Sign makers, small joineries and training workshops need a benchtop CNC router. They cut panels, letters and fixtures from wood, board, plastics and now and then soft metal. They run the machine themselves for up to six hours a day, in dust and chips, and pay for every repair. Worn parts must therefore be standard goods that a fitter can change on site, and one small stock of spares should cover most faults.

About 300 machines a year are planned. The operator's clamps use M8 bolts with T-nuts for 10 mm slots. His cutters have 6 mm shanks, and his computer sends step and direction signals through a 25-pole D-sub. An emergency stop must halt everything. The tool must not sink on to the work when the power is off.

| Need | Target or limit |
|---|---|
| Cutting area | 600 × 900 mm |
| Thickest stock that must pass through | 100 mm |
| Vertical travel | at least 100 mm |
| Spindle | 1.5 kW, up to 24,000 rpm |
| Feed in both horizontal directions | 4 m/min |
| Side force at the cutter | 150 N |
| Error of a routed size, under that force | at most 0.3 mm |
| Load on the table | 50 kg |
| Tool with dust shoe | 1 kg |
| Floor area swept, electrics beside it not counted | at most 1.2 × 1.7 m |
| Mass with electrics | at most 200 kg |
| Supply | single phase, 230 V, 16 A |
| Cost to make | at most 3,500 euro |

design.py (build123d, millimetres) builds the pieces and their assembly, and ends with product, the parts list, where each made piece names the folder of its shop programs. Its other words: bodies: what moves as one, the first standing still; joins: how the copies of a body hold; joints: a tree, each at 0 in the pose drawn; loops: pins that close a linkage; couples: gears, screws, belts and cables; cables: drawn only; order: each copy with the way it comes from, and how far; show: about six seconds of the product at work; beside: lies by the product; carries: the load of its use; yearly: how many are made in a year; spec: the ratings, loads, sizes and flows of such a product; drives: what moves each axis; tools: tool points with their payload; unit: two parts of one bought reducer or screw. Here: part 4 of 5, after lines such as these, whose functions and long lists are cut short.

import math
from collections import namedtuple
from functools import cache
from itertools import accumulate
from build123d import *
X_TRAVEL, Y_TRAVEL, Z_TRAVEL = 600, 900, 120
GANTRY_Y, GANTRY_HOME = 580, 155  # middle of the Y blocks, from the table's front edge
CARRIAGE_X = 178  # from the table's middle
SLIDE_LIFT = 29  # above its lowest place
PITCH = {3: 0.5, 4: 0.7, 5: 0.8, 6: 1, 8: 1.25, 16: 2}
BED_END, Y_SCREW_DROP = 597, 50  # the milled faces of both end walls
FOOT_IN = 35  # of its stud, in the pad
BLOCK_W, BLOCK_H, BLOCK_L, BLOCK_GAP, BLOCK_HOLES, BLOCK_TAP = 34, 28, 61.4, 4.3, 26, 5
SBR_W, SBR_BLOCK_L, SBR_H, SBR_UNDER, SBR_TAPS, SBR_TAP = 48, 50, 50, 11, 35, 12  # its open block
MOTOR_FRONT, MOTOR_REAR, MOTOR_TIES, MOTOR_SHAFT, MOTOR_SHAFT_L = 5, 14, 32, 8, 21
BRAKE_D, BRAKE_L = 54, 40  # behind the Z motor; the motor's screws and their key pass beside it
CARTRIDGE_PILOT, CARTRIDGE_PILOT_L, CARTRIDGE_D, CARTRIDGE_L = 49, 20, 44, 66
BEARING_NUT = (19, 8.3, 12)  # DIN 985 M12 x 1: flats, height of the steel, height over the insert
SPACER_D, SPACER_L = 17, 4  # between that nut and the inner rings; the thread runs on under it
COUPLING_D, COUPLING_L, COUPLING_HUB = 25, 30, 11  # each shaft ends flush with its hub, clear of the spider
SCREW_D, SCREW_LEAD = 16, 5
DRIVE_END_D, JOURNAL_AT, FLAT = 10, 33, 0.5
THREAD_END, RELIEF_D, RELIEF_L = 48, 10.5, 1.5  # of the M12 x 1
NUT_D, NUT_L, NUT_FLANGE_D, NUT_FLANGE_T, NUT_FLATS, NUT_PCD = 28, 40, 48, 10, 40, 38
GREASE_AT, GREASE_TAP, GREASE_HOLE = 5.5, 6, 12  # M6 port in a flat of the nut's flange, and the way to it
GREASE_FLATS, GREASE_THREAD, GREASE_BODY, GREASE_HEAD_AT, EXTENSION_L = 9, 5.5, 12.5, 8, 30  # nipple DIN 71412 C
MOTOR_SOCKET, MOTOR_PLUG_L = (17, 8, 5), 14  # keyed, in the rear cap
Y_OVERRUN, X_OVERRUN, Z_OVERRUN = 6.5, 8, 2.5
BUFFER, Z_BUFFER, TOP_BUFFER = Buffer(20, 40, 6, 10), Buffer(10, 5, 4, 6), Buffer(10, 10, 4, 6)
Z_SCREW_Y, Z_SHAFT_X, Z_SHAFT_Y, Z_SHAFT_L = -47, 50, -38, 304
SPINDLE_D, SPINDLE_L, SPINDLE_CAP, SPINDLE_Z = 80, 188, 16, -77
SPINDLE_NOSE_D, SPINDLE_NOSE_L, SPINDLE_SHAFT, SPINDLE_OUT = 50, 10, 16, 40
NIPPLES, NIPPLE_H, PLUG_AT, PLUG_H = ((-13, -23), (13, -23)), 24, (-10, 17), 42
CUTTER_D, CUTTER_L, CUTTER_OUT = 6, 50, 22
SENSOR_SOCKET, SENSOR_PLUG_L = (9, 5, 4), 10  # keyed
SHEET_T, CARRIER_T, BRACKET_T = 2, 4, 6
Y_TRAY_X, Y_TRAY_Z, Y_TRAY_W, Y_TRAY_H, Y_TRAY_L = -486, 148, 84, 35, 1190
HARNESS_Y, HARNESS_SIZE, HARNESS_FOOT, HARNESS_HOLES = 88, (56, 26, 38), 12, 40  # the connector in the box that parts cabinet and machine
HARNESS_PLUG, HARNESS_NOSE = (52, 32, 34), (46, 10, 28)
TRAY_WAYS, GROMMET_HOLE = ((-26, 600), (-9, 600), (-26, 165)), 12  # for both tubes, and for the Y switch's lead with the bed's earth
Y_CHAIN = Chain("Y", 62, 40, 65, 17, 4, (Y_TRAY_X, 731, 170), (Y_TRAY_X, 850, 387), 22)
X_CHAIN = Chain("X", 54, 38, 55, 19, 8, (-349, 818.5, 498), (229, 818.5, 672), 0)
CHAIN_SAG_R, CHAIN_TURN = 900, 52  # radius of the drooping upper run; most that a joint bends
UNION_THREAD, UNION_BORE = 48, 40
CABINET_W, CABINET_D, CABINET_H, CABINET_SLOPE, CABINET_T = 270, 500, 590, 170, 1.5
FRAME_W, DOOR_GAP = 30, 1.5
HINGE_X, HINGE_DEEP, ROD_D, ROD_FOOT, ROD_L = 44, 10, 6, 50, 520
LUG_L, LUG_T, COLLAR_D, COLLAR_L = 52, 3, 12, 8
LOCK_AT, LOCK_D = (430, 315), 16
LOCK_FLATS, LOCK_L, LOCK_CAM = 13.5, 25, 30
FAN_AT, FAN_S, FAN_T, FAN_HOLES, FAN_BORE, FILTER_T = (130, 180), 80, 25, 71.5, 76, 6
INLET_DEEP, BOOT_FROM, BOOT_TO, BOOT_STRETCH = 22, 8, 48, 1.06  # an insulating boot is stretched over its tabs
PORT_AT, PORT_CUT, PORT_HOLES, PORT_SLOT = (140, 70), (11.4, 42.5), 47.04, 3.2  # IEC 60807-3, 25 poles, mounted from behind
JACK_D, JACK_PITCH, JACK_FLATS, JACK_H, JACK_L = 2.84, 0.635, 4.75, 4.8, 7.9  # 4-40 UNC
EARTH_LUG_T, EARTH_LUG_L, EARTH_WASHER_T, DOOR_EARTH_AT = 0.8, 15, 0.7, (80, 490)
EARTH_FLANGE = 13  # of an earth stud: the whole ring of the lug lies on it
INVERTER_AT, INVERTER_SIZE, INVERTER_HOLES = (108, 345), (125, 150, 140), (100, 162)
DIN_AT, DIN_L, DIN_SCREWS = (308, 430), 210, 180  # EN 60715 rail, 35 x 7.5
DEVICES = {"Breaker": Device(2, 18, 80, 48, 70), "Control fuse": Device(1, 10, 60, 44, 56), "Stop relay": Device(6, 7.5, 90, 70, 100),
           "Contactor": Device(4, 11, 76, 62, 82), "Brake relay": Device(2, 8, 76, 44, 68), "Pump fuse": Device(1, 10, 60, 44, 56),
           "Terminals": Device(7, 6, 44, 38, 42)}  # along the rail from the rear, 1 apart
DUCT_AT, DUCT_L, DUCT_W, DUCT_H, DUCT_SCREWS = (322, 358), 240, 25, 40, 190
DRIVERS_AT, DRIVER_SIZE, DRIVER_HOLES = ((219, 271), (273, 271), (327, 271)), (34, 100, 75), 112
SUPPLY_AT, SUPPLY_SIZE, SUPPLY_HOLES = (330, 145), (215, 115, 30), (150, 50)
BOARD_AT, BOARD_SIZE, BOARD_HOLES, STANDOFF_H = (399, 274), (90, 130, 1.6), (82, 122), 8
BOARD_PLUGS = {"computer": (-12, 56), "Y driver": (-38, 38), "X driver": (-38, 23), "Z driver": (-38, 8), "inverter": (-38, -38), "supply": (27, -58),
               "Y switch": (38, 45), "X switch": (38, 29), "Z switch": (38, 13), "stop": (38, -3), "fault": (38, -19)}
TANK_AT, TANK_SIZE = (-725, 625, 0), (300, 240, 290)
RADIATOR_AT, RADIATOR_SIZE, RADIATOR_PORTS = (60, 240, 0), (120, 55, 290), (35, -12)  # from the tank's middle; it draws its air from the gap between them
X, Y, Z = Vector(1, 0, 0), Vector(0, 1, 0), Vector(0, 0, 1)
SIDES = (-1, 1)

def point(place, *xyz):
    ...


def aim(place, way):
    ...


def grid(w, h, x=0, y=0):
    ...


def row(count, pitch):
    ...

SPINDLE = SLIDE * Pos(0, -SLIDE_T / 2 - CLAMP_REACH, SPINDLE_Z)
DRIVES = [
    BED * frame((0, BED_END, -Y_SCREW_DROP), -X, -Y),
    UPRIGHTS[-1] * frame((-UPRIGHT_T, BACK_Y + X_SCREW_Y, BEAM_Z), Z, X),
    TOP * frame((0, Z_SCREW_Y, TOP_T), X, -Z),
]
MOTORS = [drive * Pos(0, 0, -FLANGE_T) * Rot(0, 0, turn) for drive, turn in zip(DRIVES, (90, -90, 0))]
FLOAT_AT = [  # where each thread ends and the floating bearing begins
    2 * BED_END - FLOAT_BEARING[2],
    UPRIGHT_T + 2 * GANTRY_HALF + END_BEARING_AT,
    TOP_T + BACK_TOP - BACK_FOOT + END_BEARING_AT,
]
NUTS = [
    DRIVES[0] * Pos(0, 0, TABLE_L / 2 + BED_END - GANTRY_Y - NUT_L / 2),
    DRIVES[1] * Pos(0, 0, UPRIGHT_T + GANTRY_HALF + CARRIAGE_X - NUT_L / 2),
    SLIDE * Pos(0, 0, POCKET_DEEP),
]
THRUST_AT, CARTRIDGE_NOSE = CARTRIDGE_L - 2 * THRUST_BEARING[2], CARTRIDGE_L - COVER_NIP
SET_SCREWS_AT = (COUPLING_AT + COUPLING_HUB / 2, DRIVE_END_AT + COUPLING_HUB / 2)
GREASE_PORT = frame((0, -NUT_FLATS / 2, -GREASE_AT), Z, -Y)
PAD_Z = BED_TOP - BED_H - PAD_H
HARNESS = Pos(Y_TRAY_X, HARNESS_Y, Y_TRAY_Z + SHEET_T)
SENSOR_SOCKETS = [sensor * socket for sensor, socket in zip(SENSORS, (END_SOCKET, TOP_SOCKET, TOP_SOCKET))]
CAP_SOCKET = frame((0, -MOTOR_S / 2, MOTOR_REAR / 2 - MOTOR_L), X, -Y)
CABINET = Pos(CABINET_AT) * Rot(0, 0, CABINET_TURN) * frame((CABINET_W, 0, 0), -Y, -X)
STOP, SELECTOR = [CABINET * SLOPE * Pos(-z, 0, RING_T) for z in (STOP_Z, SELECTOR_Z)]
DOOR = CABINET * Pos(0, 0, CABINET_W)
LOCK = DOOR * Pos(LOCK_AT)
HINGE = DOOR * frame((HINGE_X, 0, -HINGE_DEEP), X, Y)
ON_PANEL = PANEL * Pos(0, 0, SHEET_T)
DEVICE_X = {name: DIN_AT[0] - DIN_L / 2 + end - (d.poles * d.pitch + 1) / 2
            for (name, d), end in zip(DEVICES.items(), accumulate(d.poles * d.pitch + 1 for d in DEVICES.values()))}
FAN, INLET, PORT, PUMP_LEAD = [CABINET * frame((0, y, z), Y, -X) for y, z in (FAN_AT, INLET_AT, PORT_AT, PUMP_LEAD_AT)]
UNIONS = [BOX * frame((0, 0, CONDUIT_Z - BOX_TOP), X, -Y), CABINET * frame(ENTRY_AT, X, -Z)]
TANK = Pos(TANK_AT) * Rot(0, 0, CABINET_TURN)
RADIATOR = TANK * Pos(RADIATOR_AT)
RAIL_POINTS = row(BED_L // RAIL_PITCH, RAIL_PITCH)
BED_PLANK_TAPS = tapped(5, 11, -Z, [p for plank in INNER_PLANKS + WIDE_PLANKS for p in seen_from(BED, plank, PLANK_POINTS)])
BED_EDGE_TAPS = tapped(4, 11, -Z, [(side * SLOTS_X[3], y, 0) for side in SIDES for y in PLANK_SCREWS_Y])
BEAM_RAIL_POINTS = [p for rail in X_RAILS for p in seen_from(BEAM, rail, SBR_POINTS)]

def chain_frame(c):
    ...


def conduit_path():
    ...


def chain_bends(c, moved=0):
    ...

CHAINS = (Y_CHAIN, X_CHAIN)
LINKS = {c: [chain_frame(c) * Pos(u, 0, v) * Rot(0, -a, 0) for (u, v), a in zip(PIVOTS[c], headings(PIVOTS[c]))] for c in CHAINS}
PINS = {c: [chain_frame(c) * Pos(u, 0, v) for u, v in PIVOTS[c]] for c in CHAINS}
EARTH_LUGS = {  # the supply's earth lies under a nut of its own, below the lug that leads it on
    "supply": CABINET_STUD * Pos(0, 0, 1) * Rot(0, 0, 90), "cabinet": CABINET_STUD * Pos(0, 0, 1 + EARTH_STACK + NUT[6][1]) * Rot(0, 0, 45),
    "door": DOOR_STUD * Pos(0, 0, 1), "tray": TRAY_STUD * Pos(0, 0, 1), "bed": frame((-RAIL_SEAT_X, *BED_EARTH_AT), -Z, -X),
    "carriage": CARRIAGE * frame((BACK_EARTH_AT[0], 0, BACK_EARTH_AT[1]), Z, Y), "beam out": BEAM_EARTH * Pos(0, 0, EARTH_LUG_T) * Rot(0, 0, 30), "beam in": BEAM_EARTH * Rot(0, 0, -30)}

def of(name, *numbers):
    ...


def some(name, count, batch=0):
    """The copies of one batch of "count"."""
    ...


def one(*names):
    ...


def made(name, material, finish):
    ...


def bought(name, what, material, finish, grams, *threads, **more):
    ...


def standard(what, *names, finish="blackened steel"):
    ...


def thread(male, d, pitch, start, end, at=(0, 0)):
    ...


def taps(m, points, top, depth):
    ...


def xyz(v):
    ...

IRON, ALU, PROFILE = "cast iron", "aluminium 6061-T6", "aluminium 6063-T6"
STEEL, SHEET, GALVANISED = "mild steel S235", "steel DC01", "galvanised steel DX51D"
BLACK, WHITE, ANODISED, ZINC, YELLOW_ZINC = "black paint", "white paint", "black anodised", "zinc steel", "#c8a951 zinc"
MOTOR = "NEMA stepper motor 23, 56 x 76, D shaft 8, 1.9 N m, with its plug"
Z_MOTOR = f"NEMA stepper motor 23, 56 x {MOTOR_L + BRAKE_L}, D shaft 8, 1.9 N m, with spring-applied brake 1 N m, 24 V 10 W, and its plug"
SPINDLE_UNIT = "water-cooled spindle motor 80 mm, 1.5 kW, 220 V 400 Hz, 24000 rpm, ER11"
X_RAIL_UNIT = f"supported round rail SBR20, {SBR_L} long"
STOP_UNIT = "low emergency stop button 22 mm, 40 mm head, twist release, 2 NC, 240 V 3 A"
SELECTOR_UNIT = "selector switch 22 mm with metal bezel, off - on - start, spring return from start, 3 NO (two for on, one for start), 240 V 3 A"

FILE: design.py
SWITCH_UNIT, Y_SWITCH_UNIT = [f"inductive proximity switch 18 x 18 x 36, {face} sensing, 24 V NPN, 5 mm, with its plug" for face in ("front", "top")]
HARNESS_UNIT = "keyed rectangular connector with latch, 40 poles and earth, 250 V 10 A"
LOCK_UNIT, FAN_UNIT = "cabinet cam lock M16 x 25 with a straight 30 mm cam", "axial fan 80 x 80 x 25 with closed corners, 24 V 2 W"
AXES = "YXZ"

pieces = {
    **made("Bed", IRON, BLACK), **made("End cap", ALU, "aluminium"),
    **made("Inner plank", PROFILE, "aluminium"), **made("Wide plank", PROFILE, "aluminium"), **made("Edge plank", PROFILE, "aluminium"),
    **made("Inner facing", "PVC", "#26262a plastic"), **made("Wide facing", "PVC", "#26262a plastic"),
    **made("Left upright", ALU, WHITE), **made("Right upright", ALU, WHITE), **made("Cross member", ALU, ANODISED), **made("Beam", PROFILE, BLACK),
    **made("Y shim", SHEET, "ground steel"), **made("Y stop", ALU, "aluminium"),
    **made("Y nut housing", ALU, "aluminium"), **made("X nut housing", ALU, "aluminium"), **made("End housing", ALU, "dark grey anodised"),
    **made("Cartridge", ALU, "aluminium"), **made("Bearing cover", "free-cutting steel 11SMnPb30", "blackened steel"),
    **made("Riser", ALU, ANODISED), **made("Back plate", ALU, ANODISED), **made("Bottom plate", ALU, ANODISED), **made("Top plate", ALU, ANODISED),
    **made("Slide", ALU, "aluminium"), **made("Spindle clamp", "aluminium A356", "#222222 paint"),
    **made("Y flag", SHEET, YELLOW_ZINC), **made("X flag", SHEET, YELLOW_ZINC), **made("Z flag", SHEET, YELLOW_ZINC),
    **made("Tray bracket", STEEL, BLACK), **made("Y tray", SHEET, BLACK), **made("Junction box", SHEET, BLACK), **made("X tray", SHEET, BLACK),
    **made("Y chain carrier", STEEL, BLACK), **made("X chain carrier", STEEL, BLACK),
    **made("Cabinet wrap", SHEET, WHITE), **made("Cabinet side", SHEET, WHITE), **made("Door frame", SHEET, WHITE),
    **made("Cabinet floor", SHEET, WHITE), **made("Skid", SHEET, WHITE), **made("Door", SHEET, WHITE),
    **made("Lug", SHEET, WHITE), **made("Strike", STEEL, WHITE), **made("Hinge rod", STEEL, ZINC),
    **made("Mounting plate", GALVANISED, ZINC), **made("Breakout board", "FR4", "green plastic"),

    **bought("Foot", "machine levelling foot M16, steel disc 115, 1000 kg", "steel", "chrome", 1100, thread(True, 16, 2, 65, PAD_Z + FOOT_IN)),
    **bought("Y rail", f"profile rail 15, {2 * BED_END} long", "bearing steel", "ground steel", 1730),
    **bought("Y block", "profile rail carriage 15, standard, 11.4 kN", "bearing steel", "ground steel", 180, *taps(4, grid(BLOCK_HOLES, BLOCK_HOLES), BLOCK_H, BLOCK_TAP)),
    **{name: entry for piece, b, grams in (("Buffer", BUFFER, 21), ("Z buffer", Z_BUFFER, 1.5), ("Top buffer", TOP_BUFFER, 2)) for name, entry in bought(
        piece, f"polyurethane buffer {b.d} x {b.height}, 90 Shore A, stud M{b.m} x {b.stud}", "TPU", "black rubber", grams, thread(True, b.m, PITCH[b.m], 0, -b.stud)).items()},
    **bought("X rail", X_RAIL_UNIT, "hardened shaft steel", "chrome", 2040), **bought("X rail support", X_RAIL_UNIT, "aluminium", BLACK, 830),
    **bought("X block", "open linear ball block SBR20UU, 1.2 kN", "aluminium", "dark grey paint", 200, *taps(6, grid(SBR_TAPS, SBR_TAPS), SBR_H, SBR_TAP)),
    **bought("Z shaft", f"hardened and ground linear shaft 20 h6 x {Z_SHAFT_L}", "hardened shaft steel", "chrome", 740),
    **bought("Ball bush", "linear ball bush 20 x 32 x 42, standard, 882 N", "bearing steel", "ground steel", 87),
    **bought("Wiper", "barbed rubber dust cap for a 16 mm spindle and a 26 mm bore", "rubber NBR", "black rubber", 8),
    **bought("Hole plug", "push-in nylon cap for an M6 counterbore", "PA6", "white plastic", 0.1, flexible=True),
    **{name: entry for axis, end in zip(AXES, FLOAT_AT) for unit in [f"ball screw and nut 16 x 5, thread {end - CARTRIDGE_L} long, 13.5 kN"] for name, entry in {
        **bought(f"{axis} ball screw", unit, "bearing steel", "bright steel", round(1.5 * end), thread(True, SCREW_D, SCREW_LEAD, CARTRIDGE_L, end), thread(True, 12, 1, JOURNAL_AT, THREAD_END)),
        **bought(f"{axis} ball nut", unit, "bearing steel", "grey steel", 220, thread(False, SCREW_D, SCREW_LEAD, -NUT_FLANGE_T, NUT_L),
                 {"male": False, "d": 6, "pitch": PITCH[6], "from": xyz(GREASE_PORT.position), "to": xyz(point(GREASE_PORT, 0, 0, -GREASE_TAP))})}.items()},
    **bought("Grease nipple", "grease nipple M6, DIN 71412 C, 90 degrees", "steel", ZINC, 8, thread(True, 6, 1, 0, -GREASE_THREAD)),
    **bought("Grease extension", f"grease nipple extension M6, {EXTENSION_L} long", "brass", "brass", 15, thread(True, 6, 1, 0, -GREASE_THREAD), *taps(6, [(0, 0)], EXTENSION_L, GREASE_TAP + 2)),
    **bought("Thrust bearing outer", "angular contact ball bearing 7001 2RS, 12 x 28 x 8", "bearing steel", "ground steel", 14),
    **bought("Thrust bearing inner", "angular contact ball bearing 7001 2RS, 12 x 28 x 8", "bearing steel", "ground steel", 7),
    **standard("BEARING 6000", "Floating bearing outer", "Floating bearing inner", finish="ground steel"),
    **bought("Bearing spacer", f"ground spacer ring, bore 12.1, outside {SPACER_D}, {SPACER_L} long", "steel", "ground steel", 3.5),
    **bought("Bearing nut", "self-locking nut DIN 985 M12 x 1, nylon insert", "steel", ZINC, 17, thread(False, 12, 1, 0, BEARING_NUT[2])),
    **bought("Circlip", "shaft circlip DIN 471 10 x 1, groove 9.6 x 1.1", "spring steel", "blackened steel", 0.4, flexible=True),
    **bought("Coupling", "jaw coupling 25 x 30, bores 8 and 10, 5 N m", "aluminium", "aluminium", 34,
             *[{"male": False, "d": 4, "pitch": PITCH[4], "from": [0, COUPLING_D / 2, z], "to": [0, d / 2, z]} for d, z in zip((MOTOR_SHAFT, DRIVE_END_D), SET_SCREWS_AT)]),
    **{name: entry for prefix, unit in (("Motor", MOTOR), ("Z motor", Z_MOTOR)) for name, entry in {
        **bought(f"{prefix} caps", unit, "die-cast aluminium", "aluminium", 106), **bought(f"{prefix} stator", unit, "laminated steel", BLACK, 935),
        **bought(f"{prefix} shaft", unit, "stainless steel 303", "ground steel", 9), **bought(f"{prefix} plug", unit, "PA6", "black plastic", 2)}.items()},
    **bought("Z motor brake", Z_MOTOR, "steel", BLACK, 500),
    **bought("Spindle case", SPINDLE_UNIT, "stainless steel 304", "stainless steel", 2950, thread(True, 20, 1, SPINDLE_L + 1, SPINDLE_L + 8, PLUG_AT)),
    **bought("Spindle nose", SPINDLE_UNIT, "steel", "blackened steel", 200),
    **bought("Spindle rotor", SPINDLE_UNIT, "steel", "ground steel", 850, thread(True, 14, 0.75, 4 - SPINDLE_OUT, 14 - SPINDLE_OUT)),
    **bought("Collet nut", "ER11 collet nut M14 x 0.75", "steel", "bright steel", 12, thread(False, 14, 0.75, 2, 12)),
    **bought("Collet", "ER11 spring collet 6 mm", "spring steel", "ground steel", 4),
    **bought("Cutter", f"carbide-tipped router bit {CUTTER_D} x {CUTTER_OUT - 3} x {CUTTER_L}, two flutes", "tool steel", "blackened steel", 9),
    **bought("Spindle plug", "four-pole screw-ring plug 20 mm, 250 V 10 A", "zinc", "chrome", 35, thread(False, 20, 1, 0, 7)),
    **bought("Home switch", SWITCH_UNIT, "PBT", "black plastic", 20), **bought("Switch plug", SWITCH_UNIT, "PA6", "black plastic", 0.5),
    **bought("Y home switch", Y_SWITCH_UNIT, "PBT", "black plastic", 20), **bought("Y switch plug", Y_SWITCH_UNIT, "PA6", "black plastic", 0.5),
    **bought("Harness socket", HARNESS_UNIT, "PA6", "grey plastic", 60), **bought("Harness plug", HARNESS_UNIT, "PA6", "grey plastic", 75),
    **{name: entry for c in CHAINS for unit in [f"nylon drag chain {c.height} x {c.width}, pitch {c.pitch}"] for name, entry in {
        **bought(f"{c.axis} chain anchor", unit, "PA6-GF30", "black plastic", 20), **bought(f"{c.axis} chain end", unit, "PA6-GF30", "black plastic", 20),
        **bought(f"{c.axis} chain link", unit, "PA6-GF30", "black plastic", 38),
        **bought(f"{c.axis} chain pins", unit, "PA6", "#f0b400 plastic", 2)}.items()},
    **bought("Conduit", "highly flexible corrugated conduit 54 mm, laid at radii from 65", "PA12", "black plastic", 260, flexible=True),
    **bought("Conduit union", "conduit union 54 mm, M48 x 1.5", "PA6", "black plastic", 28, thread(True, UNION_THREAD, 1.5, 0, -10)),
    **bought("Union nut", "nylon lock nut M48 x 1.5", "PA6", "black plastic", 7, thread(False, UNION_THREAD, 1.5, 0, -7)),
    **bought("Tray grommet", "rubber grommet for a 12 mm hole, 12 x 8, 2 mm panel", "rubber", "black rubber", 1, flexible=True),
    **standard("GLAND M12", "Lead gland", finish="black plastic"),
    **bought("Gland nut", "hex lock nut M12x1.5, 15 across flats, 2.8 high", "brass", "nickel", 2.3, thread(False, 12, 1.5, 0, 2.8)),
    **bought("Weld stud", "weld stud M6 x 20, ISO 13918 PT, steel 4.8, copper plated", STEEL, "copper plated steel", 3.7, thread(True, 6, 1, 2, 20)),
    **{name: entry for stud, length, grams in (("Door stud", 10, 3), ("Tray earth stud", 10, 3), ("Cabinet earth stud", 20, 5)) for name, entry in bought(
        stud, f"earthing weld stud M6 x {length}, flange {EARTH_FLANGE}, steel 4.8, copper plated", STEEL, "copper plated steel", grams, thread(True, 6, 1, 2, length)).items()},
    **bought("Hinge collar", "set collar DIN 705 A 6, 12 x 8, tapped M4", "steel", ZINC, 5,
             {"male": False, "d": 4, "pitch": PITCH[4], "from": [COLLAR_D / 2, 0, COLLAR_L / 2], "to": [ROD_D / 2, 0, COLLAR_L / 2]}),
    **bought("Stud spacer", "steel spacer M6 x 10, bore 6.4, outside 12", "steel", ZINC, 6),
    **bought("Earth lug", "crimp ring terminal M6, blue, 1.5-2.5 mm2", "copper", "tin", 1.1),
    **bought("Earth lock washer", "serrated lock washer DIN 6798 A 6.4", "spring steel", ZINC, 0.3),
    **bought("Lock barrel", LOCK_UNIT, "zinc", "chrome", 14, thread(True, LOCK_D, 1, 0, -LOCK_L)), **bought("Lock plug", LOCK_UNIT, "zinc", ZINC, 19),
    **bought("Lock nut", LOCK_UNIT, "steel", ZINC, 2, thread(False, LOCK_D, 1, 0, -2.5)),
    **bought("Yellow ring", "yellow legend ring 45 mm for a 22 mm control", "PVC", "#f0b400 plastic", 1),
    **bought("Stop body", STOP_UNIT, "PA6", "black plastic", 14, thread(True, 22, 1.5, 0, -13)), **bought("Stop head", STOP_UNIT, "PA6", "#c81e28 plastic", 14),
    **bought("Stop nut", STOP_UNIT, "PA6", "grey plastic", 4, thread(False, 22, 1.5, 0, -6)), **bought("Stop contacts", STOP_UNIT, "PA6", "grey plastic", 28),
    **bought("Selector body", SELECTOR_UNIT, "PA6", "chrome", 12, thread(True, 22, 1.5, -2, -13)), **bought("Selector handle", SELECTOR_UNIT, "PA6", "black plastic", 7),
    **bought("Selector nut", SELECTOR_UNIT, "PA6", "grey plastic", 3, thread(False, 22, 1.5, 0, -6)), **bought("Selector contacts", SELECTOR_UNIT, "PA6", "grey plastic", 39),
    **bought("Fan frame", FAN_UNIT, "PBT", "black plastic", 50), **bought("Fan rotor", FAN_UNIT, "PBT", "dark grey plastic", 30),
    **bought("Fan guard", "finger guard with filter mat for an 80 mm fan", "ABS", "black plastic", 22),
    **bought("Mains inlet", "appliance inlet IEC 60320 C20, 250 V 16 A, screwed", "PA6", "black plastic", 16),
    **bought("Inlet boot", "insulating boot for a C20 inlet", "rubber", "black rubber", 8, flexible=True),
    **bought("Data socket", "D-sub socket, 25 poles, with 4-40 nuts and ribbon lead", "steel", ZINC, 14, *[thread(False, JACK_D, JACK_PITCH, 0, -4, (0, y)) for y in row(2, PORT_HOLES)]),
    **bought("Jack post", "D-sub jack post 4-40 UNC", "brass", "nickel", 1, thread(True, JACK_D, JACK_PITCH, 0, -JACK_L), thread(False, JACK_D, JACK_PITCH, JACK_H, 1)),
    **bought("Mounting rail", f"top-hat rail EN 60715 35 x 7.5, {DIN_L} long", "steel", ZINC, 80),
    **bought("Breaker", "two-pole circuit breaker C16, 230 V, rail clip", "PA6", "white plastic", 210),
    **bought("Contactor", "contactor 18 A, 230 V coil, 3 + 1 NO, rail clip", "PA6", "grey plastic", 330),
    **bought("Control fuse", "fuse terminal with a 2 A fuse, 250 V, rail clip", "PA6", "grey plastic", 22),
    **bought("Pump fuse", "fuse terminal with a 3 A fuse, 250 V, rail clip", "PA6", "grey plastic", 22),
    **bought("Stop relay", "two-channel safety relay, 230 V, monitored start, one instant contact and one delayed 7 s, 5 A, rail clip", "PA6", "#f0b400 plastic", 340),
    **bought("Brake relay", "relay with socket, 24 V coil, two changeover contacts 8 A, rail clip", "PA6", "blue plastic", 65),
    **bought("Terminals", "row of 4 feed-through and 3 earth terminals 2.5 mm2, rail clip", "PA6", "grey plastic", 65),
    **bought("Wire duct", "slotted wire duct 25 x 40", "PVC", "grey plastic", 48), **bought("Duct lid", "clip-on lid for wire duct 25", "PVC", "grey plastic", 24),
    **bought("Inverter", "frequency inverter 1.5 kW, 230 V in, three phases 7 A to 400 Hz out, preset speeds and fault relay", "ABS", "dark grey plastic", 1400),
    **bought("Stepper driver", "two-phase stepper driver, 20 to 50 V, 4.2 A peak", "aluminium", BLACK, 230),
    **bought("Power supply", "enclosed power supply 24 V 350 W, 14.6 A, 215 x 115 x 30, with terminal cover", "aluminium", "aluminium", 760, *taps(4, grid(*SUPPLY_HOLES), 0, -4)),
    **bought("Coolant unit", "coolant tank 20 l with submerged pump 24 V 34 W, 2.9 l/min", "HDPE", "white plastic", 1700),
    **bought("Radiator", "standing water radiator with two guarded 120 mm fans, 24 V 6 W, 20 W/K", "aluminium", BLACK, 1300),

    **standard("ISO4762 M3x8", "Board screw", "Socket screw"), **standard("ISO4762 M3x25", "Switch screw"),
    **standard("ISO4762 M4x5", "Supply screw"), **standard("ISO4762 M4x6", "Short panel screw"), **standard("ISO4762 M4x8", "Flag screw", "Panel screw", "Harness screw"),
    **standard("ISO4762 M4x16", "Y rail screw", "Y block screw", "End housing screw"), **standard("ISO4762 M4x40", "Fan screw"),
    **standard("ISO4762 M5x16", "End cap screw", "X rail screw"), **standard("ISO4762 M5x20", "Housing screw", "Ball nut screw"),
    **standard("ISO4762 M5x25", "Motor screw"), **standard("ISO4762 M6x12", "Earth screw", finish=ZINC), **standard("ISO4762 M6x16", "Bracket screw"),
    **standard("ISO4762 M6x20", "X block screw"), **standard("ISO4762 M6x25", "Pinch screw"), **standard("ISO4762 M6x30", "Beam screw", "Plate screw", "Y stop screw"),
    **standard("ISO4762 M8x25", "Back plate screw", "Clamp screw"), **standard("ISO4762 M8x30", "Cross member screw"),
    **standard("ISO7380 M4x8", "Box screw", "Chain screw"), **standard("ISO7380 M5x12", "Plank screw", "Carrier screw"), **standard("ISO10642 M4x12", "Edge plank screw"),
    **standard("ISO10642 M3x10", "Cover screw"), **standard("ISO4026 M4x8", "Coupling set screw"), **standard("ISO4026 M4x4", "Bush set screw", "Collar set screw"),
    **standard("ISO4026 M5x10", "Shaft set screw"), **standard("ISO2338 6x20", "Dowel", finish="ground steel"),
    **standard("ISO4035 M16", "Foot nut", finish=ZINC), **standard("ISO4032 M3", "Socket nut", finish=ZINC), **standard("ISO10511 M4", "Fan nut", finish=ZINC),
    **standard("ISO7040 M5", "Tray nut", finish=ZINC), **standard("ISO4032 M6", "Stud nut", finish=ZINC),
    **standard("STUD M5x16", "Tray stud", finish=ZINC), **standard("CLINCH M4", "Clinch nut", finish=ZINC), **standard("STANDOFF M3x8", "Standoff", finish=ZINC),
}


# ---------------------------------------------------------------- bodies and joints
def motor(i, *parts):
    """Z has a motor of its own, with a brake."""
    return [f"Z motor {part}-1" if AXES[i] == "Z" else f"Motor {part}-{i + 1}" for part in parts]


def motor_case(i):
    return motor(i, "caps", "stator", "plug", *["brake"] * (AXES[i] == "Z"))


def drive_fixed(i):
    return [*of("Cartridge", i + 1), *some("Thrust bearing outer", 2, i), *of("Bearing cover", i + 1), *some("Cover screw", 3, i),
            *of("Floating bearing outer", i + 1), *motor_case(i), *some("Motor screw", 4, i)]


def drive_turning(i):
    return [f"{AXES[i]} ball screw-1", *some("Thrust bearing inner", 2, i), *of("Bearing spacer", i + 1), *of("Bearing nut", i + 1), *of("Floating bearing inner", i + 1),
            *of("Circlip", i + 1), *of("Coupling", i + 1), *some("Coupling set screw", 2, i), *motor(i, "shaft")]


def drive_nut(i):
    return [f"{AXES[i]} ball nut-1", *some("Ball nut screw", 6, i), *of("Grease nipple", i + 1)]


CARRIERS = ("frame", "gantry", "carriage", "slide")  # axis i moves CARRIERS[i + 1] on CARRIERS[i]
AXIS_WAYS = (Y, X, Z)
RANGES = ((GANTRY_HOME - Y_OVERRUN - GANTRY_Y, GANTRY_HOME + Y_TRAVEL + Y_OVERRUN - GANTRY_Y),
          (-X_TRAVEL / 2 - X_OVERRUN - CARRIAGE_X, X_TRAVEL / 2 + X_OVERRUN - CARRIAGE_X), (-SLIDE_LIFT, Z_TRAVEL + Z_OVERRUN - SLIDE_LIFT))


def link_body(c, i):
    """The body of link i: 0 is the fixed end, links + 1 the moving one."""
    return CARRIERS[AXES.index(c.axis) + (i > c.links)] if i <= c.still or i > c.links else f"{c.axis} link {i}"


bodies = {
    "frame": one("Bed"),
    "gantry": [*one("Left upright", "Right upright", "Cross member", "Beam", "Y nut housing", "End housing", "Wiper", "Y flag", "X flag", "X tray", "Y chain carrier",
                    "Y chain end", "X chain anchor"), *some("X chain link", X_CHAIN.still), *some("X chain pins", X_CHAIN.still + 1),
               *some("Y block", 4), *some("Dowel", 8), *some("Y block screw", 16), *some("Cross member screw", 6), *some("Beam screw", 8), *some("Hole plug", 8),
               *some("Housing screw", 4), *some("X rail", 2), *some("X rail support", 2), *some("X rail screw", len(BEAM_RAIL_POINTS)),
               *some("Y shim", 2), *some("Y stop", 2), *some("Y stop screw", 4), *some("Buffer", 5), *some("Grease extension", 2),
               *of("Earth lug", 7, 8), "Earth lock washer-7", "Earth screw-3",
               *some("End housing screw", 3), *some("Flag screw", 4), *some("Clinch nut", 2, 1), *some("Carrier screw", 5), *of("Chain screw", 3, 4, 5, 6), *drive_nut(0), *drive_fixed(1)],
    "carriage": [*one("Back plate", "Bottom plate", "Top plate", "X nut housing", "X chain carrier"), *some("X block", 4), *some("Riser", 2), *some("X block screw", 16),
                 *some("Back plate screw", 4), *some("Plate screw", 6), *some("Dowel", 4, 2), *some("Housing screw", 4, 1), *some("Z shaft", 2), *some("Shaft set screw", 4),
                 "Buffer-6", *some("Z buffer", 2), *some("Top buffer", 2), "Earth lug-6", "Earth lock washer-6", "Earth screw-2", *some("Switch plug", 2),
                 *some("Home switch", 2), *of("Switch screw", 3, 4, 5, 6), *of("Carrier screw", 6, 7), "X chain end-1", *of("Chain screw", 7, 8), *drive_nut(1), *drive_fixed(2)],
    "slide": [*one("Slide", "Spindle clamp", "Spindle case", "Spindle nose", "Spindle plug", "Z flag"), *some("Ball bush", 4), *some("Bush set screw", 4),
              *some("Clamp screw", 4), *some("Pinch screw", 2), *some("Flag screw", 2, 2), "Wiper-2", "Grease extension-3", *drive_nut(2)],
    "spindle rotor": one("Spindle rotor", "Collet", "Collet nut", "Cutter"),
    **{f"{axis} screw": drive_turning(i) for i, axis in enumerate(AXES)},
    **{link_body(c, i): [f"{c.axis} chain link-{i}", f"{c.axis} chain pins-{i + 1}"] for c in CHAINS for i in range(c.still + 1, c.links + 1)},
    "door": [*one("Door", "Lock barrel", "Lock nut", "Door stud"), "Earth lug-3", "Earth lock washer-3", "Stud nut-7"], "lock": one("Lock plug"),
    "stop head": one("Stop head"), "selector handle": one("Selector handle"), "fan rotor": one("Fan rotor"),
}


def joint(name, kind, on, moves, place, way, **more):
    return {"name": name, "type": kind, "on": on, "moves": moves, "at": xyz(place.position), "axis": xyz(way), **more}


DOOR_SWING = math.floor(2 * math.degrees(math.atan((HINGE_X - FRAME_W) / HINGE_DEEP)))  # until its face meets the frame
joints = [
    *[joint(axis, "slide", CARRIERS[i], CARRIERS[i + 1], NUTS[i], AXIS_WAYS[i], range=list(RANGES[i])) for i, axis in enumerate(AXES)],
    *[joint(f"{axis} screw", "hinge", CARRIERS[i], f"{axis} screw", DRIVES[i] * Pos(0, 0, THRUST_AT), AXIS_WAYS[i]) for i, axis in enumerate(AXES)],
    joint("spindle", "hinge", "slide", "spindle rotor", SPINDLE, -Z),
    *[joint(link_body(c, i + 1), "hinge", link_body(c, i), link_body(c, i + 1), PINS[c][i], -aim(chain_frame(c), Y),
            limp=True, range=[round(-1 - bend, 2) if i > c.still else 0, round(CHAIN_TURN - bend, 2)])  # the tray keeps the first from bending back
      for c in CHAINS for i, bend in enumerate(chain_bends(c)) if i >= c.still],
    joint("door", "hinge", "frame", "door", HINGE * Pos(0, 0, LOCK_AT[1]), -Z, range=[0, DOOR_SWING], holds_by="hand"),
    joint("lock", "hinge", "door", "lock", LOCK, aim(LOCK, Z), range=[-90, 0], holds_by=one("Lock barrel", "Lock plug")),
    joint("stop", "slide", "frame", "stop head", STOP, -aim(STOP, Z), range=[0, 5], holds_by=one("Stop body", "Stop head")),
    joint("selector", "hinge", "frame", "selector handle", SELECTOR, aim(SELECTOR, Z), range=[-45, 45], holds_by=one("Selector body", "Selector handle")),
    joint("fan", "hinge", "frame", "fan rotor", FAN * Pos(0, 0, -FAN_T / 2), aim(FAN, Z)),
]

DOWELS_IN = {"Cross member": of("Dowel", 1, 2, 5, 6), "Beam": of("Dowel", 3, 4, 7, 8), "Back plate": some("Dowel", 4, 2)}  # a pair in each end
joins = [
    # The facing is a wearing part that covers the plank screws; it is peeled off to reach them.
    *[[facing, under, "glue"] for kind, count in (("Inner", 4), ("Wide", 2)) for facing, under in zip(some(f"{kind} facing", count), some(f"{kind} plank", count))],
    # The dowels are a light drive fit, m6 in H7, and are shut in between two blind seats
    *[[dowel, f"{host}-1", "press"] for host, dowels in DOWELS_IN.items() for dowel in dowels],
    *[[plug, host, "press"] for i, host in enumerate(one("Left upright", "Right upright")) for plug in some("Hole plug", 4, i)],
    *[[stud, "Y tray-1", "press"] for stud in some("Tray stud", 4)],
    *[[standoff, "Mounting plate-1", "press"] for standoff in some("Standoff", 4)],
    *[[nut, host, "press"] for nut, host in zip(some("Clinch nut", 22), one(*["Y tray"] * 2, *["X tray"] * 2, *["Junction box"] * 2, *["Mounting plate"] * 14, *["Y tray"] * 2))],
    ["Wiper-1", "End housing-1", "press"], ["Wiper-2", "Slide-1", "press"], ["Inlet boot-1", "Mains inlet-1", "press"],
    ["Spindle case-1", "Spindle clamp-1", "clamp"],
    ["Cutter-1", "Collet-1", "clamp"],  # the nut drives the slit collet into its taper
    *[[f"Circlip-{i + 1}", f"{axis} ball screw-1", "snap"] for i, axis in enumerate(AXES)],
    # These snap on by sprung catches of their own, which are not drawn
    *[[device, "Mounting rail-1", "clamp"] for device in one(*DEVICES)], ["Duct lid-1", "Wire duct-1", "clamp"],
    # The cabinet is MIG stitch welded and its corners are dressed; the studs are shot on by capacitor discharge.
    *[[copy, "Cabinet wrap-1", "weld"] for copy in one("Cabinet side", "Door frame", "Cabinet floor")],
    *[[copy, host, "weld"] for copy in some("Lug", 2) + one("Strike") for host in one("Cabinet wrap", "Door frame")],
    *[[skid, "Cabinet floor-1", "weld"] for skid in some("Skid", 2)],
    *[[stud, "Cabinet side-1", "weld"] for stud in some("Weld stud", 4) + one("Cabinet earth stud")], ["Door stud-1", "Door-1", "weld"], ["Tray earth stud-1", "Y tray-1", "weld"],
]


# ---------------------------------------------------------------- order of assembly
def put(copies, way=None, travel=60):
    return {"put": [copies] if isinstance(copies, str) else copies, **({"from": xyz(way), "travel": travel} if way else {})}


def steer(copies, *moves):
    return {"put": copies, "path": [xyz(move) for move in moves]}


def group(name, *steps):
    return {"group": name, "steps": list(steps)}


def fit_drive(i):
    """Bearings, coupling and motor, once the screw lies in its nut housing."""
    out, n, axis = -aim(DRIVES[i], Z), i + 1, AXES[i]
    return [
        group(f"{axis} cartridge", put(of("Cartridge", n)),
              *[put(of("Thrust bearing outer", k) + of("Thrust bearing inner", k), -out) for k in (2 * n - 1, 2 * n)],
              put(of("Bearing cover", n), -out), put(some("Cover screw", 3, i), -out)),
        put(f"@{axis} cartridge", out, 120), put(of("Bearing spacer", n), out, 100), put(of("Bearing nut", n), out, 100),
        put(of("Floating bearing outer", n) + of("Floating bearing inner", n), -out), put(of("Circlip", n), -out),
        group(f"{axis} motor", put(motor_case(i) + motor(i, "shaft")), put(of("Coupling", n), -out),
              put(of("Coupling set screw", 2 * n - 1), aim(DRIVES[i], Y))),
        put(f"@{axis} motor", out, 100), put(some("Motor screw", 4, i), out, 110 + BRAKE_L), put(of("Coupling set screw", 2 * n), aim(DRIVES[i], Y), 120)]


def fit_upright(i, upright):
    out = X * SIDES[i]
    return [put(of("Y shim", i + 1), out), put(upright, out), put(some("Y block screw", 8, i), out)]


def with_dowels(name, way):
    dowels = DOWELS_IN[name]
    return [put(f"{name}-1"), put(dowels[:2], -way), put(dowels[2:], way)]


def fit_earth(n, fastener, way, travel=60):
    return [put(copy, way, travel) for copy in (f"Earth lug-{n}", f"Earth lock washer-{n}", fastener)]


OPEN, FORWARD = aim(CABINET, Z), aim(CABINET, X)  # out of the door; from the cabinet's rear to its front
OUT = CABINET_W + 40
order = [
    put("Bed-1"),
    *[step for n in range(1, 5) for step in (group(f"foot {n}", put(of("Foot", n)), put(of("Foot nut", n), Z)), put(f"@foot {n}", -Z))],
    *[step for i, side in enumerate(SIDES) for step in (put(of("Y rail", i + 1), X * side), put(some("Y rail screw", len(RAIL_POINTS), i), X * side))],
    put(of("Y block", 2, 4), -Y, 720), put(of("Y block", 1, 3), -Y, 720),
    *fit_earth(5, "Earth screw-1", -X),
    put("End cap-1", -Y), put(some("End cap screw", 3), -Y),

    *fit_upright(0, "Left upright-1"),

    group("cross member", *with_dowels("Cross member", X)), put("@cross member", X, 900), put(some("Cross member screw", 3), -X),
    steer(["Y nut housing-1"], Y * -30, Z * 150), put(some("Housing screw", 4), -Z),
    *[step for n in (1, 2) for step in (group(f"stop {n}", put(of("Y stop", n)), put(of("Buffer", 2 * n - 1), -Y), put(of("Buffer", 2 * n), Y)),
                                        steer([f"@stop {n}"], Y * -100, Z * 150))], put(some("Y stop screw", 4), -Z),
    group("beam", *with_dowels("Beam", X)), put("@beam", X, 900), put(some("Beam screw", 4), -X),
    *[put(of("X rail", n) + of("X rail support", n), -Y, 300) for n in (1, 2)], put(some("X rail screw", len(BEAM_RAIL_POINTS)), -Y, 300),
    put(of("X block", 1, 3), X, 350), put(of("X block", 2, 4), X, 350), steer(["Buffer-5"], X * 20, Y * -300),
    group("right upright", put("Right upright-1"), put("End housing-1", -X), put(some("End housing screw", 3), -X), put("Wiper-1", -X)),
    # The right shim is ground to the gap that is left when the upright lies on the ends of beam and cross member.
    *fit_upright(1, "@right upright"), put(some("Cross member screw", 3, 1), X), put(some("Beam screw", 4, 1), X),
    *[put(some("Hole plug", 4, i), X * side) for i, side in enumerate(SIDES)],
    # The gantry is run to each end in turn, and the support there is tightened last.
    put(one("Y ball screw", "Y ball nut"), Y, 1250), put(some("Ball nut screw", 6), Y, 650), *fit_drive(0),
    *[put(copy, -Z) for copy in (*some("Grease extension", 2), "Grease nipple-1")],

    put(some("Riser", 2), -Y, 250), put(some("X block screw", 16), -Y, 250), steer(["Buffer-6"], X * 20, Y * -300),
    group("carriage back", *with_dowels("Back plate", Z), put("Bottom plate-1", -Z), put(some("Plate screw", 3), -Z),
          put("X nut housing-1", Y), put(some("Housing screw", 4, 1), -Y), put(some("Z buffer", 2), Z), put(some("Z shaft", 2), Z, 320)),
    put("@carriage back", -Y, 250), put(some("Back plate screw", 4), -Y, 250),
    put(one("X ball screw", "X ball nut"), -X, 900), put(some("Ball nut screw", 6, 1), -X, 650), *fit_drive(1),
    steer(["Grease nipple-2"], Y * 7, X * -100, Z * 20, Y * -300),
    group("slide", put("Slide-1"), put(of("Ball bush", 1, 3), -Z), put(of("Ball bush", 2, 4), Z), put(some("Bush set screw", 2), -X), put(some("Bush set screw", 2, 1), X),
          put("Wiper-2", Z, 100), put(one("Z ball screw", "Z ball nut"), -Z, 320), put(some("Ball nut screw", 6, 2), -Z)),
    put("@slide", Z, 320), group("top", put("Top plate-1"), put(some("Top buffer", 2), -Z)), put("@top", Z), put(some("Plate screw", 3, 1), Z),
    put(of("Shaft set screw", 1, 3), -X), put(of("Shaft set screw", 2, 4), X), *fit_drive(2),

    put(some("Edge plank", 2), -Y, 1250), put(some("Wide plank", 2), -Y, 1250), put(some("Inner plank", 4), -Y, 1250),
    put(some("Plank screw", len(BED_PLANK_TAPS.points)), Z, 30), put(some("Edge plank screw", len(BED_EDGE_TAPS.points)), Z, 30),
    put(some("Inner facing", 4) + some("Wide facing", 2), -Y, 1250),
    put("Spindle clamp-1", -Y), put(some("Clamp screw", 4), -Y, 150), put("Grease extension-3", -Y, 150), put("Grease nipple-3", -Y, 150),
    group("spindle", put(one("Spindle case", "Spindle nose", "Spindle rotor")), put("Collet-1", -Z), put("Collet nut-1", -Z), put("Cutter-1", -Z)),
    put("@spindle", Z, 260), put(some("Pinch screw", 2), -Y), put("Spindle plug-1", Z),
    put("Y flag-1", -Y), put(some("Flag screw", 2), -Y), put(one("X flag", "Z flag"), Z, 200), put(of("Flag screw", 3, 4, 5, 6), Z, 200),
    put(some("Tray bracket", 2), -X), put(some("Bracket screw", 4), -X, 150),
    put(one("Y home switch", "Y switch plug"), Z, 200), *[put(of("Home switch", n) + of("Switch plug", n), Z, 200) for n in (1, 2)], put(some("Switch screw", 6), Z, 200),
    *fit_earth(6, "Earth screw-2", Y, 150), put("Earth lug-8", Y), *fit_earth(7, "Earth screw-3", Y),
    group("tray", put("Y tray-1"), put("Tray earth stud-1", Z), put(some("Tray stud", 4), Z), put(of("Clinch nut", 1, 2, 21, 22), -Z), put(some("Tray grommet", 3), Z),
          *fit_earth(4, "Stud nut-8", Z), put(one("Harness socket", "Harness plug"), Z), put(some("Harness screw", 2), Z),
          group("box", put("Junction box-1"), steer(some("Clinch nut", 2, 2), X * 10, Z * -40), put("Conduit union-1", -Y), put("Union nut-1", Y, 140)),
          put("@box", Z, 90), put(some("Box screw", 2), -X)),
    steer(["@tray"], Z * 15, X * -120), put(some("Tray nut", 4), -Z),
    group("upper tray", put("X tray-1"), put(some("Clinch nut", 2, 1), -Z)), put("@upper tray", Y, 200), put(one("Y chain carrier", "X chain carrier"), Y, 200), put(some("Carrier screw", 7), Y, 200),
    put(one("Y chain anchor", "Y chain end", "X chain anchor", "X chain end"), Z, 100), put(some("Chain screw", 8), Z, 100),
    # The links come snapped together and are laid in as one chain; each pair of yellow pins is drawn as one piece
    *[{"put": copies, "in_place": "threaded"} for c in CHAINS for links in [some(f"{c.axis} chain link", c.links)]
      for copies in (links[::2], links[1::2], some(f"{c.axis} chain pins", c.links + 1))],

    group("cabinet",
          group("studded side", put("Cabinet side-1"), put(some("Weld stud", 4) + one("Cabinet earth stud"), OPEN)),
          put("Cabinet wrap-1"), put("@studded side", -OPEN), put(some("Lug", 2) + one("Strike"), OPEN), put("Cabinet floor-1", -Z), put("Door frame-1", OPEN),
          put(some("Skid", 2), -Z),
          put("Conduit union-2", -OPEN), steer(["Union nut-2"], OPEN * 20, Z * 60, OPEN * OUT),
          steer(one("Fan frame", "Fan rotor"), FORWARD * 40, OPEN * OUT), put("Fan guard-1", -FORWARD), put(some("Fan screw", 4), -FORWARD),
          steer(some("Fan nut", 4), FORWARD * 20, OPEN * OUT),
          put(one("Mains inlet", "Lead gland"), -FORWARD), put(some("Socket screw", 2), -FORWARD),
          steer(some("Socket nut", 2) + one("Gland nut", "Data socket"), FORWARD * 80, OPEN * OUT), put(some("Jack post", 2), -FORWARD),
          steer(["Inlet boot-1"], FORWARD * 40, OPEN * OUT),
          *fit_earth(1, "Stud nut-5", OPEN, OUT), *fit_earth(2, "Stud nut-6", OPEN, OUT),
          put(some("Yellow ring", 2), aim(STOP, Z)),
          *[step for name, knob in (("Stop", "head"), ("Selector", "handle")) for step in (
              put(one(f"{name} body", f"{name} {knob}"), aim(STOP, Z)), steer(one(f"{name} nut"), aim(STOP, Z) * -50, OPEN * OUT),
              steer(one(f"{name} contacts"), aim(STOP, Z) * -50, OPEN * OUT))],
          group("panel", put("Mounting plate-1"), put(some("Standoff", 4) + of("Clinch nut", *range(7, 21)), -OPEN), put("Power supply-1", OPEN), put(some("Supply screw", 4), -OPEN),
                put(one("Mounting rail", "Wire duct", "Inverter") + some("Stepper driver", 3), OPEN), put(some("Panel screw", 10) + some("Short panel screw", 4), OPEN, 160),
                *[put(device, FORWARD, 300) for device in one(*DEVICES)], put("Duct lid-1", OPEN, 120),
                put("Breakout board-1", OPEN), put(some("Board screw", 4), OPEN)),
          put(some("Stud spacer", 4), OPEN, OUT), put("@panel", OPEN, OUT), put(some("Stud nut", 4), OPEN, OUT),
          group("collar", put("Hinge collar-1"), put("Collar set screw-1", FORWARD)), steer(["@collar"], Z * 20, OPEN * 60),
          # The lock comes with its plug in the barrel, and only the cam is screwed on from behind
          group("door", put("Door-1"), put("Door stud-1", -OPEN), *fit_earth(3, "Stud nut-7", -OPEN),
                put("Lock barrel-1", OPEN), put("Lock nut-1", -OPEN), put("Lock plug-1", -OPEN)),
          put("@door", OPEN), put("Hinge rod-1", -Z, 580)),
    # The conduit is bent to its place and its ends snap into the unions
    put("@cabinet", Z, 100), {"put": ["Conduit-1"], "in_place": "threaded"}, put("Coolant unit-1", Z, 100), put("Radiator-1", Z, 100),
]


# ---------------------------------------------------------------- cables and tubes
def on(body, points, place=Pos()):
    return [(body, point(place, *p)) for p in points]


def cable(d, finish, *legs):
    return {"d": d, "finish": finish, "through": [[body, xyz(p)] for leg in legs for body, p in leg]}


def beside(route, a, b):
    """A route moved sideways by a and b, square to its run."""
    moved, across = [], Vector(1, 0.3, 0.2)
    for i, (body, p) in enumerate(route):
        way = (route[min(i + 1, len(route) - 1)][1] - route[max(i - 1, 0)][1]).normalized()
        across = (across - way * across.dot(way)).normalized()
        moved.append((body, p + across * a + way.cross(across) * b))
    return moved


def in_chain(c, lane):
    places = [(0, PINS[c][0]), *[(i + 1, link * Pos(c.pitch / 2, 0, 0)) for i, link in enumerate(LINKS[c])], (c.links + 1, PINS[c][-1])]
    return [(link_body(c, i), point(place, 0, lane, 0)) for i, place in places]


def panel(*points):
    return on("frame", points, ON_PANEL)


def run(d, finish, start, end, *between):
    """A line in the cabinet. Both ends are given from their terminals outward."""
    return cable(d, finish, start, panel(*between), end[::-1])


def board_plug(plug):
    x, y = BOARD_AT[0] + BOARD_PLUGS[plug][0], BOARD_AT[1] + BOARD_PLUGS[plug][1]
    return panel((x, y, STANDOFF_H + BOARD_SIZE[2] - SHEET_T), (x, y, 40), (x, y, 95))


def driver_plug(i, side):
    x, y = DRIVERS_AT[i][0] + DRIVER_SIZE[0] / 4, DRIVERS_AT[i][1] + side
    return panel((x, y, DRIVER_SIZE[2] + 11), (x, y, LOOM_Z - 5))


def inverter_terminal(x):
    return panel(*[(INVERTER_AT[0] + x, INVERTER_AT[1] - INVERTER_SIZE[1] / 2 - y, INVERTER_SIZE[2] - 30) for y in (-10, 20)])


def supply_terminal(i):
    """0 to 2 are plus and 3 to 5 minus; then earth, neutral and live."""
    x, y = SUPPLY_AT[0] + SUPPLY_SIZE[0] / 2, SUPPLY_AT[1] + row(9, 9.5)[i]
    return panel((x - 16, y, SUPPLY_SIZE[2] - 7.5), (x + 6, y, SUPPLY_SIZE[2] - 7.5), (x + 22, y, 36), (x + 22, y, 65))


def terminal(name, pole, side):
    """Out of the top or the underside of a device on the rail, and up to the loom."""
    d = DEVICES[name]
    x, y, z = DEVICE_X[name] + row(d.poles, d.pitch)[pole], DIN_AT[1] + side * d.height / 2, d.shoulder - 2
    return panel((x, y, z), (x, y + side * 12, z + 5), (x, y + side * 18, z + 22), (x, y + side * 18, LOOM_Z))


def contact(place, x, y):
    return on("frame", [(x, y, -45), (x, y, -62)], place)


def earth_lug(name, body="frame"):
    return on(body, [(EARTH_LUG_L, 0, 2), (EARTH_LUG_L + 9, 0, 4)], EARTH_LUGS[name])


LOOM_Z = 120  # the cabinet's wires cross over its devices at this height
BIG_CONDUIT = [*on("frame", [(0, 0, -45), (0, 0, -12)], UNIONS[1]), *[("frame", conduit_path() @ (1 - i / 32)) for i in range(33)], *on("frame", [(0, 0, -12)], UNIONS[0])]
LINK_CONDUIT = on("gantry", [(-481, 816, 410), (-467, 812, 436), (-442, 815, 474), (-412, 818, 498), (-392, 818.5, 501)])
HEAD_CONDUIT = on("carriage", [(196, 818.5, 674), (158, 813, 679), (106, 770, 686), (98, 690, 692)]) + on("slide", [(122, 612, 676), (150, 562, 634), (177, 535, 591)])
# Each line's place in the big conduit, the connector, the Y chain, the small conduits and the X chain.
Lane = namedtuple("Lane", "big pin y small x", defaults=(None,) * 5)
LANES = {"tube in": Lane(y=21.5, small=(-4.7, 0), x=17), "tube out": Lane(y=13, small=(2.4, 4.1), x=8.7),
         "spindle": Lane((0, 0), (0, 29), 0, (2.4, -4.1), -3), "earth": Lane((6, -9), (-7, 29), 6.5, (7.4, 6.8), 2.8),
         "Z motor": Lane((11, 0), (8, 29), -8, (8.2, 0), -10.5), "X motor": Lane((5, 10), (14, 29), -14), "Y motor": Lane((-5, 10), (21, 29), -36.8),
         "X switch": Lane((-11, 0), (14, 20), -19, (-4, 7), -15), "Z switch": Lane((-6, -9), (20, 20), -23, (-4, -7), -18.5), "Y switch": Lane((0, -11), (-14, 29)),
         "bed earth": Lane(pin=(-20, 29)), "tray earth": Lane(pin=(-13, 20))}


def harness_plug(name):
    """From the cabinet's half of the connector back through the conduit."""
    x, z = LANES[name].pin
    return on("frame", [(x, -HARNESS_PLUG[1] - y, z) for y in (0, 6)], HARNESS) + beside(BIG_CONDUIT, *LANES[name].big)[::-1]


def harness_socket(name):
    x, z = LANES[name].pin
    return on("frame", [(x, HARNESS_SIZE[1] + y, z) for y in (0, 12)], HARNESS)


def along_tray(name):
    return harness_socket(name) + on("frame", [(Y_TRAY_X - LANES[name].y, y, z) for y, z in ((200, 162), *[(y, 157) for y in range(260, 660, 60)])])


def under_tray(name, side):
    x, y = Y_TRAY_X + TRAY_WAYS[2][0] + side * 1.7, TRAY_WAYS[2][1]
    return harness_socket(name) + on("frame", [(x + 3, y - 12, 174), (x, y, 158), (x, y, 142), (x + 3, y - 18, 126), (x + 15, y - 70, 122)])


def to_gantry(name):
    lane = LANES[name].y
    return on("frame", [(Y_TRAY_X - lane, Y_CHAIN.fixed[1] - 30, Y_CHAIN.fixed[2])]) + in_chain(Y_CHAIN, lane)


def over_beam(name):
    return beside(LINK_CONDUIT, *LANES[name].small) + in_chain(X_CHAIN, LANES[name].x)


def to_carriage(name):
    return to_gantry(name) + over_beam(name)


def to_spindle(name):
    return to_carriage(name) + beside(HEAD_CONDUIT, *LANES[name].small)


def motor_plug(i):
    return on(CARRIERS[i], [(0, 0, MOTOR_PLUG_L - MOTOR_SOCKET[2] + z) for z in (16, 0)], MOTORS[i] * CAP_SOCKET)


def switch_plug(i):
    return on("carriage" if i else "frame", [(0, 0, SENSOR_PLUG_L - SENSOR_SOCKET[2] + z) for z in (9, 0)], SENSOR_SOCKETS[i])


def radiator_port(side):
    x, y = RADIATOR_PORTS
    return on("frame", [(side * x, y, RADIATOR_SIZE[2] + z) for z in (20, 50)], RADIATOR)


def tube(i, name):
    (x, y), (u, v) = TRAY_WAYS[i], NIPPLES[i]
    x += Y_TRAY_X
    top = TANK_SIZE[2]
    pump = on("frame", [(60, -20, top + 20), (60, -20, top + 50), (115, -10, top + 65), (172, 0, top), (176, 0, 150)], TANK)
    back = radiator_port(1) + on("frame", [(130, 195, top + 65), (165, 130, top + 45), (175, 75, top - 30), (176, 40, 150)], TANK)
    return cable(8, "#f03c1e plastic", back if i else pump,
                 on("frame", [(x - 30, y + 24, 85), (x - 2, y + 1, 122), (x, y, 142), (x, y, 154), (x + 1, y + 10, 173), (x + 3, y + 40, 179)]), to_spindle(name),
                 on("slide", [(u, v, SPINDLE_L + NIPPLE_H + z) for z in (22, 0)], SPINDLE))


def inlet_tab(x, y):
    return on("frame", [(x, y, -INLET_DEEP), (x / 2, y / 3, 6 - BOOT_TO), (x / 2, y / 3, -8 - BOOT_TO)], INLET)


def through_duct(x, way):
    """From the underside of the terminals into the wire duct, and out of one of its ends."""
    y = DUCT_AT[1]
    return panel((x, DIN_AT[1] - DEVICES["Terminals"].height / 2, 22), (x, y + 26, 21), (x, y + 10, 20), (x + way * 14, y - 2, 20),
                 (DUCT_AT[0] + way * (DUCT_L / 2 - 8), y, 20), (DUCT_AT[0] + way * (DUCT_L / 2 + 12), y - 14, 26))


LEAD, GREY, BROWN, BLUE, RED, EARTH = "black rubber", "light grey plastic", "brown plastic", "blue plastic", "red plastic", "green plastic"
MAINS = ((BLUE, 0), (BROWN, 1))  # and their poles on breaker and contactor
SUPPLY_FEED, PUMP_FEED = panel((462, 215, 76)), panel((400, 165, 100))  # where these two leads are stripped
FUSED = terminal("Pump fuse", 0, 1)
FAN_PADS = [on("frame", [(x, 0, -CABINET_T - FAN_T - z) for z in (0, 25)], FAN) for x in row(2, 4)]
# Supply rails
#   230 V, 16 A: inlet, C16 breaker, contactor, terminals; 3 x 2.5 mm2. Feeds the inverter (10 A) and the 24 V supply (2 A). The mains plug isolates the machine.
#   230 V, 2 A: breaker, control fuse, stop relay, and over the relay's delayed contact the contactor's coil; 1 mm2.
#   24 V, 14.6 A, from the supply: three drivers (2.8 A each); 1.5 mm2.
#   24 V, 3 A, behind the pump fuse: coolant pump (1.4 A), radiator (0.3 A), fan (0.1 A), Z brake (0.4 A), brake relay, and the switch side of the board (0.1 A); 0.5 mm2.
#   5 V, 0.1 A, from the computer's motion card: the logic side of the board and the drivers' inputs. It is isolated from the 24 V and outlasts a stop.
# Motors and signals; all that goes to the machine parts at the connector in the junction box
#   Y, X and Z motors: one 4.2 A driver each, set to 2.8 A; 4 x 0.75 mm2. Step and direction come from the board. There are no encoders.
#   The Z motor's lead has 4 x 0.5 and 2 x 0.25 mm2 instead; the thin pair feeds its brake from the coil terminals of the brake relay.
#   Spindle: inverter, three phases, 7 A; screened 4 x 1 mm2, whose fourth core earths the spindle. The board gives the inverter run and three
#   speed lines, for eight speeds from 6000 to 24000 rpm, and reads its fault relay.
#   Home switches: 24 V and an optocoupler each on the board; 3 x 0.25 mm2. They set home; the controller's limits end the travel, and buffers stop an overrun.
# Stopping and starting
#   Each of the stop relay's two input loops runs through one contact of the stop button and one on contact of the selector; the selector's start contact resets it.
#   Stop or off opens the relay's instant contact: the board blocks steps and run and tells the computer, and the inverter brakes the spindle in 5 s
#   while the drivers hold the axes. After 7 s the delayed contact drops the contactor, which cuts inverter and drivers, and the Z brake closes.
#   The board passes steps and run only while the computer's program sends its watchdog pulses.
# Earth, 2.5 mm2
#   Inlet to the stud in the cabinet, and on to the earth terminals; from these to door, inverter, supply and the connector; from there to Y tray, bed and beam,
#   and from the beam to the carriage. Box, X tray, carriers and clamp are screwed to earthed pieces. All these seats are masked when the pieces are coated.
# Cable ties hold the lines at both ends of each chain and in the junction box, and are not drawn
cables = [
    # On the machine
    cable(24, "black plastic", LINK_CONDUIT), cable(24, "black plastic", HEAD_CONDUIT), tube(0, "tube in"), tube(1, "tube out"),
    # From the radiator back to the tank; the fans' lead is joined to the pump's where that enters the lid
    cable(8, "#f03c1e plastic", radiator_port(-1), on("frame", [(x, y, TANK_SIZE[2] + z) for x, y, z in ((33, 185, 72), (50, 65, 72), (60, 20, 50), (60, 20, 20))], TANK)),
    cable(3, LEAD, on("frame", [(x, y, TANK_SIZE[2] + z) for x, y, z in ((20, -60, 0), (20, -40, 20), (18, 0, 25), (14, 110, 25), (42, 200, 25))], TANK),
          on("frame", [(-3, 0, RADIATOR_SIZE[2] + 18), (0, 15, RADIATOR_SIZE[2])], RADIATOR)),
    cable(8, GREY, along_tray("spindle"), to_spindle("spindle"), on("slide", [(*PLUG_AT, SPINDLE_L + 1 + PLUG_H + z) for z in (14, 0)], SPINDLE)),
    cable(5, LEAD, along_tray("Y motor"), on("frame", [*[(Y_TRAY_X - LANES["Y motor"].y, y, 157) for y in range(680, 1220, 60)], (-446, 1215, 156), (-432, 1245, 150), (-380, 1275, 140), (-150, 1279, 150)]), motor_plug(0)),
    cable(5, LEAD, along_tray("X motor"), to_gantry("X motor"), on("gantry", [(-474, 795, 386), (-486, 765, 362), (-504, 738, 345)]), motor_plug(1)),
    cable(5, LEAD, along_tray("Z motor"), to_carriage("Z motor"), on("carriage", [(212, 808, 678), (184, 790, 702), (178, 745, 724)]), motor_plug(2)),
    cable(3, LEAD, under_tray("Y switch", 1), on("frame", [(-455, 35, 122), (-437, 4, 132), (-430, -2, 147)]), switch_plug(0)),
    cable(3, LEAD, along_tray("X switch"), to_carriage("X switch"), on("carriage", [(200, 804, 674), (178, 801, 672), (155, 778, 664), (135, 730, 600)]), switch_plug(1)),
    cable(3, LEAD, along_tray("Z switch"), to_carriage("Z switch"), on("carriage", [(200, 801, 674), (178, 797, 674), (150, 765, 675), (126, 685, 690)]), switch_plug(2)),
    cable(3, EARTH, harness_socket("tray earth"), on("frame", [(-501, 160, 163)]), earth_lug("tray")[::-1]),
    cable(3, EARTH, under_tray("bed earth", -1), on("frame", [(-455, 55, 108), (-420, 54, 94), (-400, 64, 94)]), earth_lug("bed")[::-1]),
    cable(3, EARTH, along_tray("earth"), to_gantry("earth"), on("gantry", [(-490, 812, 390), (-468, 795, 392), (-442, 806, 395), (-428, 836, 397)]), earth_lug("beam in", "gantry")[::-1]),
    cable(3, EARTH, earth_lug("beam out", "gantry"), on("gantry", [(-428, 838, 430), (-440, 812, 414), (-458, 798, 400), (-476, 806, 398)]), over_beam("earth"),
          on("carriage", [(208, 818, 674), (168, 790, 668), (153, 720, 640)]), earth_lug("carriage", "carriage")[::-1]),
    # From the cabinet to the connector
    run(8, GREY, inverter_terminal(25), harness_plug("spindle"), (132, 200, 106), (126, 120, 85)),
    run(5, LEAD, driver_plug(0, -35), harness_plug("Y motor"), (210, 200, 125), (145, 110, 85)),
    run(5, LEAD, driver_plug(1, -35), harness_plug("X motor"), (255, 195, 125), (150, 100, 85)),
    run(5, LEAD, driver_plug(2, -35), terminal("Brake relay", 1, -1), (345, 260, 140), (353, 345, 140)),
    run(5, LEAD, terminal("Brake relay", 1, 1), harness_plug("Z motor"), (354, 455, 150), (340, 260, 155), (285, 190, 130), (155, 92, 85)),
    *[run(3, LEAD, board_plug(f"{axis} switch"), harness_plug(f"{axis} switch"), (400, 220 - 10 * i, 110), (165, 85 - 7 * i, 75)) for i, axis in enumerate(AXES)],
    # Earth
    run(3, EARTH, inlet_tab(4, 0), earth_lug("supply"), (72, 185, 48), (62, 145, 8)),
    run(3, EARTH, earth_lug("cabinet"), terminal("Terminals", 6, -1), (105, 135, 30), (200, 220, 130), (385, 355, 140)),
    run(3, EARTH, terminal("Terminals", 5, 1), harness_plug("earth"), (400, 450, 160), (300, 220, 160), (150, 85, 95)),
    cable(3, EARTH, terminal("Terminals", 4, 1), panel((370, 472, 150), (260, 500, 165), (120, 540, 185), (70, 505, 205)), on("door", [(68, 528, -24)], DOOR), earth_lug("door", "door")[::-1]),
    # 230 V
    *[run(3.5, colour, inlet_tab(-4, 13 * pole - 6.5), terminal("Breaker", pole, 1)[:2], (150, 205, 45 + 6 * pole), (190, 260, 50 + 6 * pole), (192, 460, 50 + 6 * pole), (200 + 6 * pole, 494 + 6 * pole, 54))
      for colour, pole in MAINS],
    *[run(3.5, colour, terminal("Breaker", pole, -1), terminal("Contactor", pole, -1), (262, 368, 135 + 5 * pole)) for colour, pole in MAINS],
    *[run(3.5, colour, terminal("Contactor", pole, 1), terminal("Terminals", 2 * pole, 1), (345, 480, 135 + 5 * pole)) for colour, pole in MAINS],
    run(7, LEAD, through_duct(382, -1), inverter_terminal(45), (182, 290, 75), (182, 240, 105), (166, 228, 110)),
    cable(7, LEAD, through_duct(397, 1), panel((464, 290, 55)), SUPPLY_FEED),
    *[cable(3, colour, supply_terminal(i), SUPPLY_FEED) for colour, i in ((EARTH, 6), (BLUE, 7), (BROWN, 8))],
    # Stop relay: pole 0 is its supply, 1 and 2 its input loops, 3 its start, 4 the delayed contact and 5 the instant one
    run(2, RED, terminal("Breaker", 1, -1), terminal("Control fuse", 0, -1)),
    *[run(2, RED, terminal("Control fuse", 0, 1), terminal("Stop relay", pole, 1)) for pole in (0, 4)],
    run(2, BLUE, terminal("Stop relay", 0, -1), terminal("Breaker", 0, -1)),
    run(2, RED, terminal("Stop relay", 4, -1), terminal("Contactor", 3, -1)), run(2, BLUE, terminal("Contactor", 3, 1), terminal("Contactor", 0, -1)),
    *[run(2, GREY, terminal("Stop relay", pole, 1), contact(place, x, 14)) for pole, place, x in ((1, STOP, 5), (2, STOP, -5), (3, SELECTOR, -10))],
    *[run(2, GREY, contact(STOP, x, -14), contact(SELECTOR, x + 5, 14)) for x in (5, -5)],
    *[run(2, GREY, terminal("Stop relay", pole, -1), contact(place, x, -14), (290, 430, 135), (322, 488, 125)) for pole, place, x in ((1, SELECTOR, 10), (2, SELECTOR, 0), (3, SELECTOR, -10))],
    *[run(2, GREY, terminal("Stop relay", 5, side), board_plug("stop"), (380, 350, 150 + 3 * side)) for side in SIDES],
    # 24 V
    *[run(3, colour, supply_terminal(i + k), driver_plug(i, k - 19), (430, 170 + 3 * k, 115), (DRIVERS_AT[i][0] + 40, 245 + k, 132)) for i in range(3) for colour, k in ((RED, 0), (LEAD, 3))],
    run(2, RED, supply_terminal(0), terminal("Pump fuse", 0, -1), (455, 250, 125), (400, 360, 135)),
    run(2, RED, FUSED, terminal("Brake relay", 0, 1)), run(2, LEAD, supply_terminal(3), terminal("Brake relay", 0, -1), (450, 250, 130), (385, 350, 140)),
